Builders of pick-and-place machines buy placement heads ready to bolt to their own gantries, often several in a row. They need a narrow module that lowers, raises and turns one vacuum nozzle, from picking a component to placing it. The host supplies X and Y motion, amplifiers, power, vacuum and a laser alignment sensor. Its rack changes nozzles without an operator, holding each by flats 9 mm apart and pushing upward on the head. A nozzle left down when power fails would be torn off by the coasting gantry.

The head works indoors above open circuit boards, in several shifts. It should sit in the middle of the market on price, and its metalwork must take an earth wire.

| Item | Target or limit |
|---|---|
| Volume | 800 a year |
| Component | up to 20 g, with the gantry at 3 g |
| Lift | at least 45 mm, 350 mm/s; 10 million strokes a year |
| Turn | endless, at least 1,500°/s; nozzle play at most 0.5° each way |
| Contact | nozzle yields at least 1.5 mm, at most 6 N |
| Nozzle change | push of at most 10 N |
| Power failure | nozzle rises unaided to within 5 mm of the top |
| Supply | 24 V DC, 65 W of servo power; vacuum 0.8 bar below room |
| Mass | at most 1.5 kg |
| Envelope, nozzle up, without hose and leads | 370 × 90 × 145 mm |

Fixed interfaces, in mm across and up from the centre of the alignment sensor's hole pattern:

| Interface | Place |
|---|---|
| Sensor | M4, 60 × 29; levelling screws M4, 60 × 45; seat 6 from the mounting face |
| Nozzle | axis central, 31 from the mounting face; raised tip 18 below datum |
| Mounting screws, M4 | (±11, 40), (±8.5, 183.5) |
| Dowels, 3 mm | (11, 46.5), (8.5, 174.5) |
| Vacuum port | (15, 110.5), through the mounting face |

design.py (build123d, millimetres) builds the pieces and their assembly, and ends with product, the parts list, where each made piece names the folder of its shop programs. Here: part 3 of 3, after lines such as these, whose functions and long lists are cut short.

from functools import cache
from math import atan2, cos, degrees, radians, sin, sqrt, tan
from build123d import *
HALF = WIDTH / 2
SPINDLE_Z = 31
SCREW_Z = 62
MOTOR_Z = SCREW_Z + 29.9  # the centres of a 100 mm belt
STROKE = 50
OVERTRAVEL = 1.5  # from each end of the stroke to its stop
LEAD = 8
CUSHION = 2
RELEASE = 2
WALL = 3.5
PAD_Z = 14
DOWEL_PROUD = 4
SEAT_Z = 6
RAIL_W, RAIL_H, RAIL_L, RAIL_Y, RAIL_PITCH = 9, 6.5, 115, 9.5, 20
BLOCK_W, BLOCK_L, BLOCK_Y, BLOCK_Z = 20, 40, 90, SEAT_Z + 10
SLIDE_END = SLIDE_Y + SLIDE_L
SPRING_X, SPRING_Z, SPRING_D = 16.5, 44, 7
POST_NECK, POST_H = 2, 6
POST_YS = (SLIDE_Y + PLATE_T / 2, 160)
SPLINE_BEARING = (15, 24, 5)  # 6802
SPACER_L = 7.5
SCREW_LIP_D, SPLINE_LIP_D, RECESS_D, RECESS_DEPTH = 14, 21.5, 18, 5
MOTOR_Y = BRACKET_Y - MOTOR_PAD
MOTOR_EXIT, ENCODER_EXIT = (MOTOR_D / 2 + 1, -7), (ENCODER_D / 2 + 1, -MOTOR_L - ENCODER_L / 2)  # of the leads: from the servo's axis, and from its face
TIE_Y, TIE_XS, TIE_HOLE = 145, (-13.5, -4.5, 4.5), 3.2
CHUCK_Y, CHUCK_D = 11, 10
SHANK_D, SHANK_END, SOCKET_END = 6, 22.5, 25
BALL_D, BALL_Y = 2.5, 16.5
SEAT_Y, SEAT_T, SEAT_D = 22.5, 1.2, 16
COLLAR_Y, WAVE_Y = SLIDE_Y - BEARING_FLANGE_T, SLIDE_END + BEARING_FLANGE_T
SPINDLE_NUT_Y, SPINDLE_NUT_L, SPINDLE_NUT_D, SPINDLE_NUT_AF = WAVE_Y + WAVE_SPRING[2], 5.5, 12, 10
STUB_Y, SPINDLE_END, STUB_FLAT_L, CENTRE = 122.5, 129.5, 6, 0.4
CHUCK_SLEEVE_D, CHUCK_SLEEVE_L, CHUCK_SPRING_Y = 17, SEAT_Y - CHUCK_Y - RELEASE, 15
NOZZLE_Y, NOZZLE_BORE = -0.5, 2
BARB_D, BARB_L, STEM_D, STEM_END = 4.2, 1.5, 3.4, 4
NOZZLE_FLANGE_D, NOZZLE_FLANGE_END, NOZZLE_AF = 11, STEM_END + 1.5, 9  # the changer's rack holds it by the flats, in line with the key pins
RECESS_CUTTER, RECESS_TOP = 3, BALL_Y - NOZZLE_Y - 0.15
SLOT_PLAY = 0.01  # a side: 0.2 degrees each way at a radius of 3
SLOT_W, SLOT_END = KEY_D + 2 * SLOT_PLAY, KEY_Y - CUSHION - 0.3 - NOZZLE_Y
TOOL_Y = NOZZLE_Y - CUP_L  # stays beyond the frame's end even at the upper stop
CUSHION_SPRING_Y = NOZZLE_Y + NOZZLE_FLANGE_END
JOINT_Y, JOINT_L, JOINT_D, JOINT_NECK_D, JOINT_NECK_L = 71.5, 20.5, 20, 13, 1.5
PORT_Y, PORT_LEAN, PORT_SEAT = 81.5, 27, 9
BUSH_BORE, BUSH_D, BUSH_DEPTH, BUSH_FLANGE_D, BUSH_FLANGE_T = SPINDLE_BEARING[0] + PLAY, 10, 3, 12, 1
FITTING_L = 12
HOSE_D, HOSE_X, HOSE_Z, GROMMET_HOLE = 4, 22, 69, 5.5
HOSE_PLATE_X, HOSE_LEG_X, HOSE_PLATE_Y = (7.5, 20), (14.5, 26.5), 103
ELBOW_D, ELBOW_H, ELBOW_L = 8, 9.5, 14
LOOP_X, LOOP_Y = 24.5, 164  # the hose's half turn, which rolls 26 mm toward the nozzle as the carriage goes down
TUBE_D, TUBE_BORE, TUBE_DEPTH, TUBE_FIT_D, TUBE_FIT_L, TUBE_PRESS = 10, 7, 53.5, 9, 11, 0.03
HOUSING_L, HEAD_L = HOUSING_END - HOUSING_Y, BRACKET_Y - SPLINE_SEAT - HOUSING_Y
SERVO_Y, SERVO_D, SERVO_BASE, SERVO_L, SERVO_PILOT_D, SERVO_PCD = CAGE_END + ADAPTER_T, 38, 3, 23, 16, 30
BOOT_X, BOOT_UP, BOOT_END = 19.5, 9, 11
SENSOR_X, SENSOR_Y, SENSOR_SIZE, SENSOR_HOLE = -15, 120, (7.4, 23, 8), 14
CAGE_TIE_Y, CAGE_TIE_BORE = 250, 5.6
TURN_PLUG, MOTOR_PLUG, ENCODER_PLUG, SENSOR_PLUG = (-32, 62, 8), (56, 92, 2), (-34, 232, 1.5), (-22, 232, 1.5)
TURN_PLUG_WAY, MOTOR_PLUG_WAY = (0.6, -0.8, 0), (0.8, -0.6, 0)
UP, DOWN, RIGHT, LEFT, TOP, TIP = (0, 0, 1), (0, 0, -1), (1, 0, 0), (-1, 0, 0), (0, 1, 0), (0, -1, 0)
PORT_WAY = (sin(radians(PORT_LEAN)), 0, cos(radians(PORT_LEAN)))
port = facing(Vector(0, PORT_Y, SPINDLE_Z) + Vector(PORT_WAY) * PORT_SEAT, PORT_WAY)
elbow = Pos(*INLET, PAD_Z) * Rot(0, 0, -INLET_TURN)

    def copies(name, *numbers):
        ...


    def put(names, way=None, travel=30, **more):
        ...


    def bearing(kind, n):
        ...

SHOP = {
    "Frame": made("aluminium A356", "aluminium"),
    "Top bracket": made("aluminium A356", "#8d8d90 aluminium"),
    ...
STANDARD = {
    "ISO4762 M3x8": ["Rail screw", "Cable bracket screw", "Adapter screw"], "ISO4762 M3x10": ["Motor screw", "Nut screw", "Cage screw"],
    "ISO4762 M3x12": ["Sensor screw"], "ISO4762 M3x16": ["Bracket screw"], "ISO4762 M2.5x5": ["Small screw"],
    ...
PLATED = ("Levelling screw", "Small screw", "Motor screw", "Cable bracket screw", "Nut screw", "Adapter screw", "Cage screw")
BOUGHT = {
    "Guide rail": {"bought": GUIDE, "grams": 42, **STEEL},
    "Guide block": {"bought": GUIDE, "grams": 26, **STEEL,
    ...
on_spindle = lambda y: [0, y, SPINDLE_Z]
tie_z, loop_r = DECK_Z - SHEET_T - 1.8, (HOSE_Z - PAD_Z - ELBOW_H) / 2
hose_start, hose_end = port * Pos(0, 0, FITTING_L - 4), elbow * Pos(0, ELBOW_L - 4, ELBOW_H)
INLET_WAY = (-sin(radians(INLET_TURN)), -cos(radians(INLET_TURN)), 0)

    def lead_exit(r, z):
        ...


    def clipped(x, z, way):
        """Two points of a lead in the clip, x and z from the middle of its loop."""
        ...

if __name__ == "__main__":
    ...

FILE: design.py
    SLIDE = ["Slide bracket-1", "Guide block-1", "Sensor flag-1", *copies("Block screw", 1, 2, 3, 4), *copies("Small screw", 2, 3, 4), *copies("Spindle bearing outer ring", 1, 2),
             "Ball nut-1", *copies("Nut screw", 1, 2, 3, 4), "Air joint-1", "Joint stay-1", "Torque pin-1", *copies("Lip seal", 1, 2), *copies("Joint bush", 1, 2)]
    SPINDLE = ["Nozzle shaft-1", "Air plug-1", "Spring seat-1", "Snap ring-1", "Wave spring-1", "Spindle nut-1", "Chuck spring-1", *copies("Key pin", 1, 2), *copies("Chuck ball", 1, 2),
               *copies("Spindle bearing inner ring", 1, 2)]

    product = {
        "name": "Pick-and-place head: single-nozzle lift and turn module",
        "yearly": 800,
        "part_of": "pick-and-place machine",
        "stands": False,
        "mounted": ["Frame-1"],
        "pieces": {**{name: {"folder": name.lower().replace(" ", "_"), **words} for name, words in SHOP.items()},
                   **{name: {"bought": size, **({"finish": "zinc steel"} if name in PLATED else {})} for size, names in STANDARD.items() for name in names}, **BOUGHT},
        "bodies": {
            "frame": ["Frame-1"],
            "carriage": [*SLIDE, "Hose bracket-1", "Hose grommet-1", "Small screw-1", "Air fitting-1", "Fitting release ring-1", *copies("Spring post", 1, 2)],
            "spindle": [*SPINDLE, "Spindle coupling-1", "Spline shaft-1", *copies("Set screw", 3, 4)],  # the balls roll, and move out on release
            "nozzle": ["Nozzle-1", "Suction cup-1", "Cushion spring-1"],
            "sleeve": ["Chuck sleeve-1"],
            "screw": ["Ball screw-1", "Screw cap-1", "Screw spacer-1", "Screw lock nut-1", "Screw pulley-1", "Set screw-2", *copies("Screw bearing inner ring", 1, 2)],
            "lift rotor": ["Lift servo shaft-1", "Motor pulley-1", "Set screw-1"],
            "turn rotor": ["Turn servo shaft-1", "Turn coupling-1", "Turn tube-1", "Spline housing-1", "Spline nut-1", "Inner spacer-1", "Housing nut-1", *copies("Set screw", 5, 6, 7),
                           *copies("Spline bearing inner ring", 1, 2)],
        },

        # Screws, posts and nuts, but for the earth screw, go in with medium thread lock: the head shakes with the gantry, and both drives reverse.
        "joins": [
            *[[f"Dowel-{n}", "Frame-1", "press"] for n in (1, 2)],
            *[[f"End stop-{n}", "Frame-1", "glue"] for n in (1, 2)],
            # The bearing seats are transition fits; flanges, shoulders and the retainer locate the rings
            *[[f"{kind} bearing outer ring-{n}", seat, "press"] for kind, seat in (("Screw", "Top bracket-1"), ("Spline", "Top bracket-1"), ("Spindle", "Slide bracket-1")) for n in (1, 2)],
            *[[f"Cable tie-{n}", "Cable bracket-1", "tie"] for n in (1, 2)],  # held by their own ratchets
            ["Cage tie-1", "Servo cage-1", "tie"],
            ["Turn tube-1", "Spline housing-1", "press"],  # H7/s7, oiled and pressed to its shoulder
            ["Screw cap-1", "Ball screw-1", "glue"],  # retaining compound
            *[[f"Joint bush-{n}", "Air joint-1", "press"] for n in (1, 2)],
            *[[f"Key pin-{n}", "Nozzle shaft-1", "glue"] for n in (1, 2)],  # retaining compound seals them; a gauge in the socket holds them in line while it cures
            ["Air plug-1", "Nozzle shaft-1", "glue"],
            ["Cushion spring-1", "Nozzle-1", "press"],  # only its end coil is sprung onto the grip
            ["Suction cup-1", "Nozzle-1", "snap"],
            ["Snap ring-1", "Nozzle shaft-1", "snap"],
        ],
        "joints": [
            {"name": "lift", "type": "slide", "on": "frame", "moves": "carriage", "at": [0, BLOCK_Y, SEAT_Z + RAIL_H / 2], "axis": TIP,
             "range": [-OVERTRAVEL, STROKE + OVERTRAVEL]},  # from stop to stop; the controller keeps between 0 and the stroke
            {"name": "turn", "type": "hinge", "on": "carriage", "moves": "spindle", "at": on_spindle(PORT_Y), "axis": TOP},  # endless: no lead or hose turns with it
            {"name": "cushion", "type": "slide", "on": "spindle", "moves": "nozzle", "at": on_spindle(BALL_Y), "axis": TOP, "range": [0, CUSHION]},
            {"name": "release", "type": "slide", "on": "spindle", "moves": "sleeve", "at": on_spindle(BALL_Y), "axis": TOP, "range": [0, RELEASE]},  # the sleeve is also free to turn
            {"name": "screw", "type": "hinge", "on": "frame", "moves": "screw", "at": [0, MOTOR_Y, SCREW_Z], "axis": TOP},
            {"name": "lift rotor", "type": "hinge", "on": "frame", "moves": "lift rotor", "at": [0, MOTOR_Y, MOTOR_Z], "axis": TOP},
            {"name": "turn rotor", "type": "hinge", "on": "frame", "moves": "turn rotor", "at": on_spindle(MOTOR_Y), "axis": TOP},
        ],
        "couples": [
            {"follows": "screw", "drive": "lift", "ratio": 360 / LEAD, "between": ["Ball screw-1", "Ball nut-1"], "unit": True},
            {"follows": "lift rotor", "drive": "screw", "between": ["Motor pulley-1", "Screw pulley-1"], "belt": "Belt-1"},  # 24 to 16 teeth; drawn on their tips
            {"follows": "turn rotor", "drive": "turn", "ratio": 1, "between": ["Spline nut-1", "Spline shaft-1"], "unit": True},
        ],
        "stops": [
            # On a lug, a stall is 10 N m of pitch on the guide block and an overrun at full speed 11, against its static rating of 18.6.
            {"joint": "lift", "at": -OVERTRAVEL, "between": ["Slide bracket-1", "End stop-2"]},
            {"joint": "lift", "at": STROKE + OVERTRAVEL, "between": ["Slide bracket-1", "End stop-1"]},
            {"joint": "cushion", "at": 0, "between": ["Nozzle-1", "Chuck ball-1"]},
            {"joint": "cushion", "at": CUSHION, "between": ["Nozzle-1", "Nozzle shaft-1"]},
            {"joint": "release", "at": 0, "between": ["Chuck sleeve-1", "Snap ring-1"]},
            {"joint": "release", "at": RELEASE, "between": ["Chuck sleeve-1", "Spring seat-1"]},
        ],
        "springs": [
            *[{"copy": f"Lifting spring-{n}", "from": ["frame", [s * SPRING_X, POST_YS[1] - POST_NECK / 2, SPRING_Z]],
               "to": ["carriage", [s * SPRING_X, POST_YS[0] + POST_NECK / 2, SPRING_Z]]} for n, s in ((1, -1), (2, 1))],
            {"copy": "Chuck spring-1", "from": ["spindle", on_spindle(SEAT_Y)], "to": ["sleeve", on_spindle(CHUCK_SPRING_Y)]},
            {"copy": "Cushion spring-1", "from": ["spindle", on_spindle(CHUCK_Y)], "to": ["nozzle", on_spindle(CUSHION_SPRING_Y)]},
        ],
        # Lift: 0.064 N m x 24 / 16 on a lead of 8 at 87 % gives 65 N; 4500 rpm gives 400 mm/s. At the bottom, springs, drag and cushion less the weight ask 43 N.
        # No brake: the springs pull with 12.4 N at the top and 31.3 at the bottom, against 2.8 N of weight and 9 N of drag (nut 2.5, servo 2.5, bearings 1.5, belt 1.5,
        # guide and spline 1). Without supply the amplifier closes the windings over 10 ohm, so that the carriage rises at 0.2 m/s at most and lands softly.
        # Turn: one to one; the lip seals drag with 0.006 N m (0.012 from rest), the bearings with 0.003, and speeding up takes 0.007.
        "drives": [
            {"joint": "lift", "by": ["Lift servo-1", "Lift servo shaft-1"], "rated": 65, "peak": 190, "speed": 400, "brake": False},
            {"joint": "turn", "by": ["Turn servo-1", "Turn servo shaft-1"], "rated": 0.038, "peak": 0.11, "speed": 1800, "brake": False},
        ],
        "tools": [{"on": "Suction cup-1", "at": on_spindle(TOOL_Y), "payload_kg": 0.02}],
        # All supplies come fused from the host, whose covers guard belt and screw, and whose stop button and cover switches cut the 24 V of both servo amplifiers.
        # The host's bonding wire goes under the earth screw
        # 24 V, 2.4 A rated and 7 A peak: lift amplifier, grey 4-core lead (U, V, W, earth), lift servo.
        # 24 V, 1.1 A rated and 3.3 A peak: turn amplifier, black 12-core cable, turn servo.
        # 5 V, 0.1 A each: the amplifiers' encoder inputs; grey 6-core lead to the lift encoder, screened cores of the black cable to the turn encoder.
        # 24 V, 15 mA: the host's home input, grey 3-core lead, home sensor.
        # -80 kPa: the host's ejector and valve, port in the frame's back, inlet elbow, black 4 mm polyurethane hose in a rolling loop, grommet, air joint.
        "cables": [
            {"d": 4.5, "finish": "black rubber", "through": [
                ["frame", [BOOT_X, SERVO_Y + BOOT_END, SPINDLE_Z + BOOT_UP], TOP], ["frame", [16, 315, 51], [-0.35, 0, 0.95]], ["frame", [7, 298, 62], [-0.35, -1, 0]],
                ["frame", [-7, 268, 59], [-0.65, -1, -0.25]], ["frame", [WALL / 2 - HALF, CAGE_TIE_Y, SPINDLE_Z + HALF + CAGE_TIE_BORE / 2], [-0.35, -1, 0]],
                ["frame", [-26, 232, 46], [-0.15, -0.75, -0.65]], ["frame", [-26, 208, 26], [0.1, -1, -0.3]], *clipped(-0.7, -1.2, TIP), ["frame", [-30, 155, 15], [-0.15, -1, -0.3]],
                ["frame", [-34, 110, 9], [-0.05, -1, -0.05]], ["frame", TURN_PLUG, TURN_PLUG_WAY]]},
            {"d": 3.2, "finish": "#a39f8c rubber", "through": [
                lead_exit(*MOTOR_EXIT), ["frame", [0, TIE_Y, tie_z], TIP], ["frame", [10, 128, 119], [0.65, -0.75, -0.35]], ["frame", [30, 110, 97], [0.45, -0.35, -0.8]],
                ["frame", [45, 100, 22], [0.15, -0.1, -1]], ["frame", MOTOR_PLUG, MOTOR_PLUG_WAY]]},
            {"d": 2.5, "finish": "#a39f8c rubber", "through": [
                lead_exit(*ENCODER_EXIT), ["frame", [-1, 128, 113], [-0.2, 1, 0.45]], ["frame", [-9, TIE_Y, tie_z], TOP], ["frame", [-21, 155, 115], [-0.55, 0.2, -0.8]],
                ["frame", [-24, 166, 55], [0, 0.2, -1]], *clipped(0, 2.35, TOP), ["frame", [-32, 207, 24], [-0.3, 0.7, -0.65]], ["frame", ENCODER_PLUG, TOP]]},
            {"d": 2.2, "finish": "#a39f8c rubber", "through": [
                ["frame", [SENSOR_X, SENSOR_Y + SENSOR_SIZE[1], PAD_Z + 4], TOP], ["frame", [-21, 150, 19], [-0.75, 0.65, 0.15]], ["frame", [-23, 166, 24], [0.15, 1, 0.25]],
                *clipped(2.3, 0.7, TOP), ["frame", [-21, 210, 15], [0, 0.7, -0.7]], ["frame", SENSOR_PLUG, TOP]]},
            {"d": HOSE_D, "finish": "black rubber", "through": [
                ["carriage", list(hose_start.position), PORT_WAY], ["carriage", [HOSE_X, HOSE_PLATE_Y, HOSE_Z], TOP], ["carriage", [HOSE_X, SLIDE_END, HOSE_Z], TOP],
                ["frame", [LOOP_X, LOOP_Y, HOSE_Z], TOP], ["frame", [LOOP_X, LOOP_Y + loop_r, HOSE_Z - loop_r], DOWN], ["frame", [LOOP_X, LOOP_Y, PAD_Z + ELBOW_H], TIP],
                ["frame", list((elbow * Pos(0, ELBOW_L + 1, ELBOW_H)).position), INLET_WAY], ["frame", list(hose_end.position), INLET_WAY]]},
        ],
        "order": [
            put("Frame-1"),
            put(copies("Dowel", 1, 2) + copies("Levelling screw", 1, 2, 3, 4), UP),
            put(["Guide rail-1", "Guide block-1"], UP),
            put(copies("Rail screw", 1, 2, 3, 6), UP),
            put(copies("Rail screw", 4, 5), UP, aside={"Guide block-1": [0, -45, 0]}),
            put(copies("End stop", 1, 2), UP),
            {"group": "spline", "steps": [
                put("Spline housing-1"),
                put("Turn tube-1", TOP),
                put(["Spline nut-1", "Spline shaft-1"], TIP, 90),
                put("Set screw-5", RIGHT)]},
            {"group": "bracket", "steps": [
                put("Top bracket-1"),
                put(bearing("Screw", 1) + bearing("Spline", 1), TOP),
                put(["Bearing spacer-1", "Inner spacer-1"], TOP),
                put(bearing("Screw", 2), TOP),
                put(bearing("Spline", 2), TOP),
                put(["Bearing retainer-1", "Screw retainer-1"], TOP),
                put(copies("Retainer screw", *range(1, 9)), TOP),  # crosswise to 0.25 N m: the retainers bear on the rings only
                put("@spline", TIP, 140),
                put("Housing nut-1", TOP, 120),  # on the bench, where one spanner reaches it and another the housing's flats
                put("Spring post-3", LEFT),
                put("Spring post-4", RIGHT),
                put(["Lift servo-1", "Lift servo shaft-1"], TIP, 45),
                put(copies("Motor screw", 1, 2, 3, 4), TOP),
                put("Cable bracket-1", UP),
                put(copies("Cable bracket screw", 1, 2), TIP),
                put("Earth nut-1", TOP),
                put("Earth screw-1", UP)]},
            put("@bracket", path=[[0, 0, DOWEL_PROUD + 0.5], [0, -75, 0], [0, 0, 120]]),  # its tube passes through the flange, then it drops onto the dowels
            put(copies("Bracket screw", 1, 2, 3, 4), DOWN),
            put("Home sensor-1", UP, 10),
            put("Sensor screw-1", UP, 15),
            put("Servo cage-1", TOP, 80),
            put(copies("Cage screw", 1, 2, 3, 4), path=[[0, 15, 0], [0, 0, 40]]),
            {"group": "turn drive", "steps": [
                put(["Turn servo-1", "Turn servo cover-1", "Turn servo boot-1", "Turn servo shaft-1"]),
                put("Turn coupling-1", TIP),
                put("Set screw-7", UP),
                put("Servo adapter-1", TIP),
                put(copies("Servo screw", 1, 2, 3, 4), TIP)]},
            put("@turn drive", TOP),
            put(copies("Adapter screw", 1, 2, 3, 4), TOP, 40),
            put("Set screw-6", UP),
            {"group": "slide", "steps": [
                put("Slide bracket-1"),
                put(bearing("Spindle", 1), TIP),
                put(bearing("Spindle", 2), TOP),
                put("Sensor flag-1", TOP),
                put(copies("Small screw", 3, 4), TOP)]},
            put("@slide", path=[[0, 0, 10], [0, -15, 0], [0, 0, 70]]),
            put(copies("Block screw", 1, 2, 3, 4), UP, 70),
            put(["Ball screw-1", "Ball nut-1"], TIP, 210),
            put(copies("Nut screw", 1, 2, 3, 4), TIP, 120),  # tightened once the screw is locked and has run a stroke
            put("Screw spacer-1", TOP, 160),
            put("Screw lock nut-1", TOP, 160),
            {"group": "air joint", "steps": [
                put("Air joint-1"),
                put("Lip seal-1", TIP),
                put("Lip seal-2", TOP),
                put("Joint bush-1", TIP),
                put("Joint bush-2", TOP),
                put("Torque pin-1", TOP)]},
            {"group": "chuck", "steps": [
                put("Nozzle shaft-1"),
                put("Air plug-1", TOP),
                put("Key pin-1", DOWN),
                put("Key pin-2", UP),
                put("Spring seat-1", TIP),
                put("Chuck spring-1", TIP),
                put("Chuck ball-1", LEFT),
                put("Chuck ball-2", RIGHT),
                put("Chuck sleeve-1", TIP),
                put("Snap ring-1", TIP)]},
            put("Joint stay-1", UP),
            put("Small screw-2", UP),
            put("@air joint", RIGHT, 45),  # one hand holds it in the fork while the other passes the shaft through
            put("@chuck", TIP, 150),
            put("Wave spring-1", path=[[0, SPINDLE_END + 0.5 - WAVE_Y, 0], [30, 0, 10]]),
            put("Spindle nut-1", path=[[0, SPINDLE_END + 0.5 - SPINDLE_NUT_Y, 0], [30, 0, 10]]),
            put("Spindle coupling-1", path=[[0, -10, 0], [30, 0, 10]], aside={name: [0, -30, 0] for name in [*SLIDE, *SPINDLE, "Chuck sleeve-1"]}),  # with the carriage run down
            put(copies("Set screw", 3, 4), RIGHT),
            {"group": "belt drive", "steps": [
                put(["Screw pulley-1", "Motor pulley-1"]),
                put("Belt-1", in_place="wound")]},  # the closed belt is looped over the two loose pulleys
            put("@belt drive", path=[[0, 14.5, 0], [0, 0, 70]]),
            put("Set screw-1", UP),
            put("Set screw-2", UP, 70),  # then the servo is slid in its slots to 10 N a span, and its screws are tightened
            put("Screw cap-1", TIP, 45),
            put(["Air fitting-1", "Fitting release ring-1"], PORT_WAY, 40),
            put("Inlet elbow-1", UP, 10),
            put(copies("Spring post", 1, 2), UP),
            put("Lifting spring-1", LEFT),
            put("Lifting spring-2", RIGHT),
            {"group": "hose guide", "steps": [put("Hose bracket-1"), put("Hose grommet-1", TIP, 10)]},
            put("@hose guide", UP),
            put("Small screw-1", UP),
            {"group": "nozzle", "steps": [put("Nozzle-1"), put("Cushion spring-1", TOP), put("Suction cup-1", TIP)]},
            put("@nozzle", TIP, aside={"Chuck sleeve-1": [0, RELEASE, 0], "Chuck ball-1": [-0.55, 0, 0], "Chuck ball-2": [0.55, 0, 0]}),  # as the changer does it
            put("Flange cover-1", UP),
            put(copies("Cover screw", 1, 2), TOP),
            put(copies("Cable tie", 1), in_place="tied"),
            put(copies("Cable tie", 2), in_place="tied"),
            put("Cage tie-1", in_place="tied"),
            put("Lead clip-1", LEFT),
            put("Clip screw-1", LEFT),
            put(["Turn servo plug-1", "Lift motor plug-1", "Lift encoder plug-1", "Sensor plug-1"], UP),  # they come on their units' leads
        ],
        "show": [
            {"move": {"lift": STROKE}, "seconds": 0.9},
            {"move": {"cushion": 1}, "seconds": 0.2},
            {"move": {"lift": 0, "cushion": 0}, "seconds": 0.9},
            {"move": {"turn": 180}, "seconds": 0.9},
            {"move": {"turn": -90, "lift": STROKE / 2}, "seconds": 1.2},
            {"move": {"lift": STROKE}, "seconds": 0.6},
            {"move": {"cushion": 1}, "seconds": 0.2},
            {"move": {"lift": 0, "cushion": 0, "turn": 0}, "seconds": 1.1},
        ],
        "tolerances": {"Nozzle": {"general": "ISO 2768-mK", "datums": [[0, SHANK_D / 2, RECESS_TOP - CUSHION], [0, NOZZLE_AF / 2, STEM_END], [NOZZLE_AF / 2, 0, STEM_END + 0.5]],
                                  "features": [{"at": [s * SLOT_W / 2, 2, SLOT_END + 1], "place": SLOT_PLAY} for s in (-1, 1)]},  # the key slot's flanks
                       "Turn tube": {"general": "ISO 2768-mK", "features": [{"at": [(TUBE_FIT_D + TUBE_PRESS) / 2, 0, TUBE_FIT_L / 2], "size": "js7", "ra": 0.8}]},  # the pressed seat
                       "Spline housing": {"general": "ISO 2768-mK", "features": [{"at": [SPLINE_BEARING[0] / 2, 0, HEAD_L + SPLINE_BEARING[2] / 2], "size": "h6", "ra": 0.8},
                                                                                 {"at": [TUBE_FIT_D / 2, 0, HOUSING_L - TUBE_FIT_L / 2], "size": "H7"}]},  # bearing seats and tube's socket
                       "Air joint": {"general": "ISO 2768-mK", "features": [{"at": [BUSH_D / 2, 0, z], "size": "H7"} for z in (BUSH_DEPTH / 2, JOINT_L - BUSH_DEPTH / 2)]},  # the bushes' seats
                       **{name: {"general": "ISO 2768-mK", "datums": [[r, 0, 0]], "features": [{"at": [r, 0, SPACER_L], "place": 0.02}]}  # of one length, since both rings are clamped
                          for name, r in (("Bearing spacer", SPLINE_LIP_D / 2 + 0.6), ("Inner spacer", SPLINE_BEARING[0] / 2 + 0.6))}},
        "spec": {
            "grams": 1300,
            "volts": 24, "watts": 65,
            # A vacuum, 0.8 bar below the room's pressure
            "flows": [{"of": "air", "bar": 0.8, "in": on_spindle(NOZZLE_Y + 0.5), "out": list((port * Pos(0, 0, FITTING_L - 3)).position), "bore": 1.8}],
        },
    }
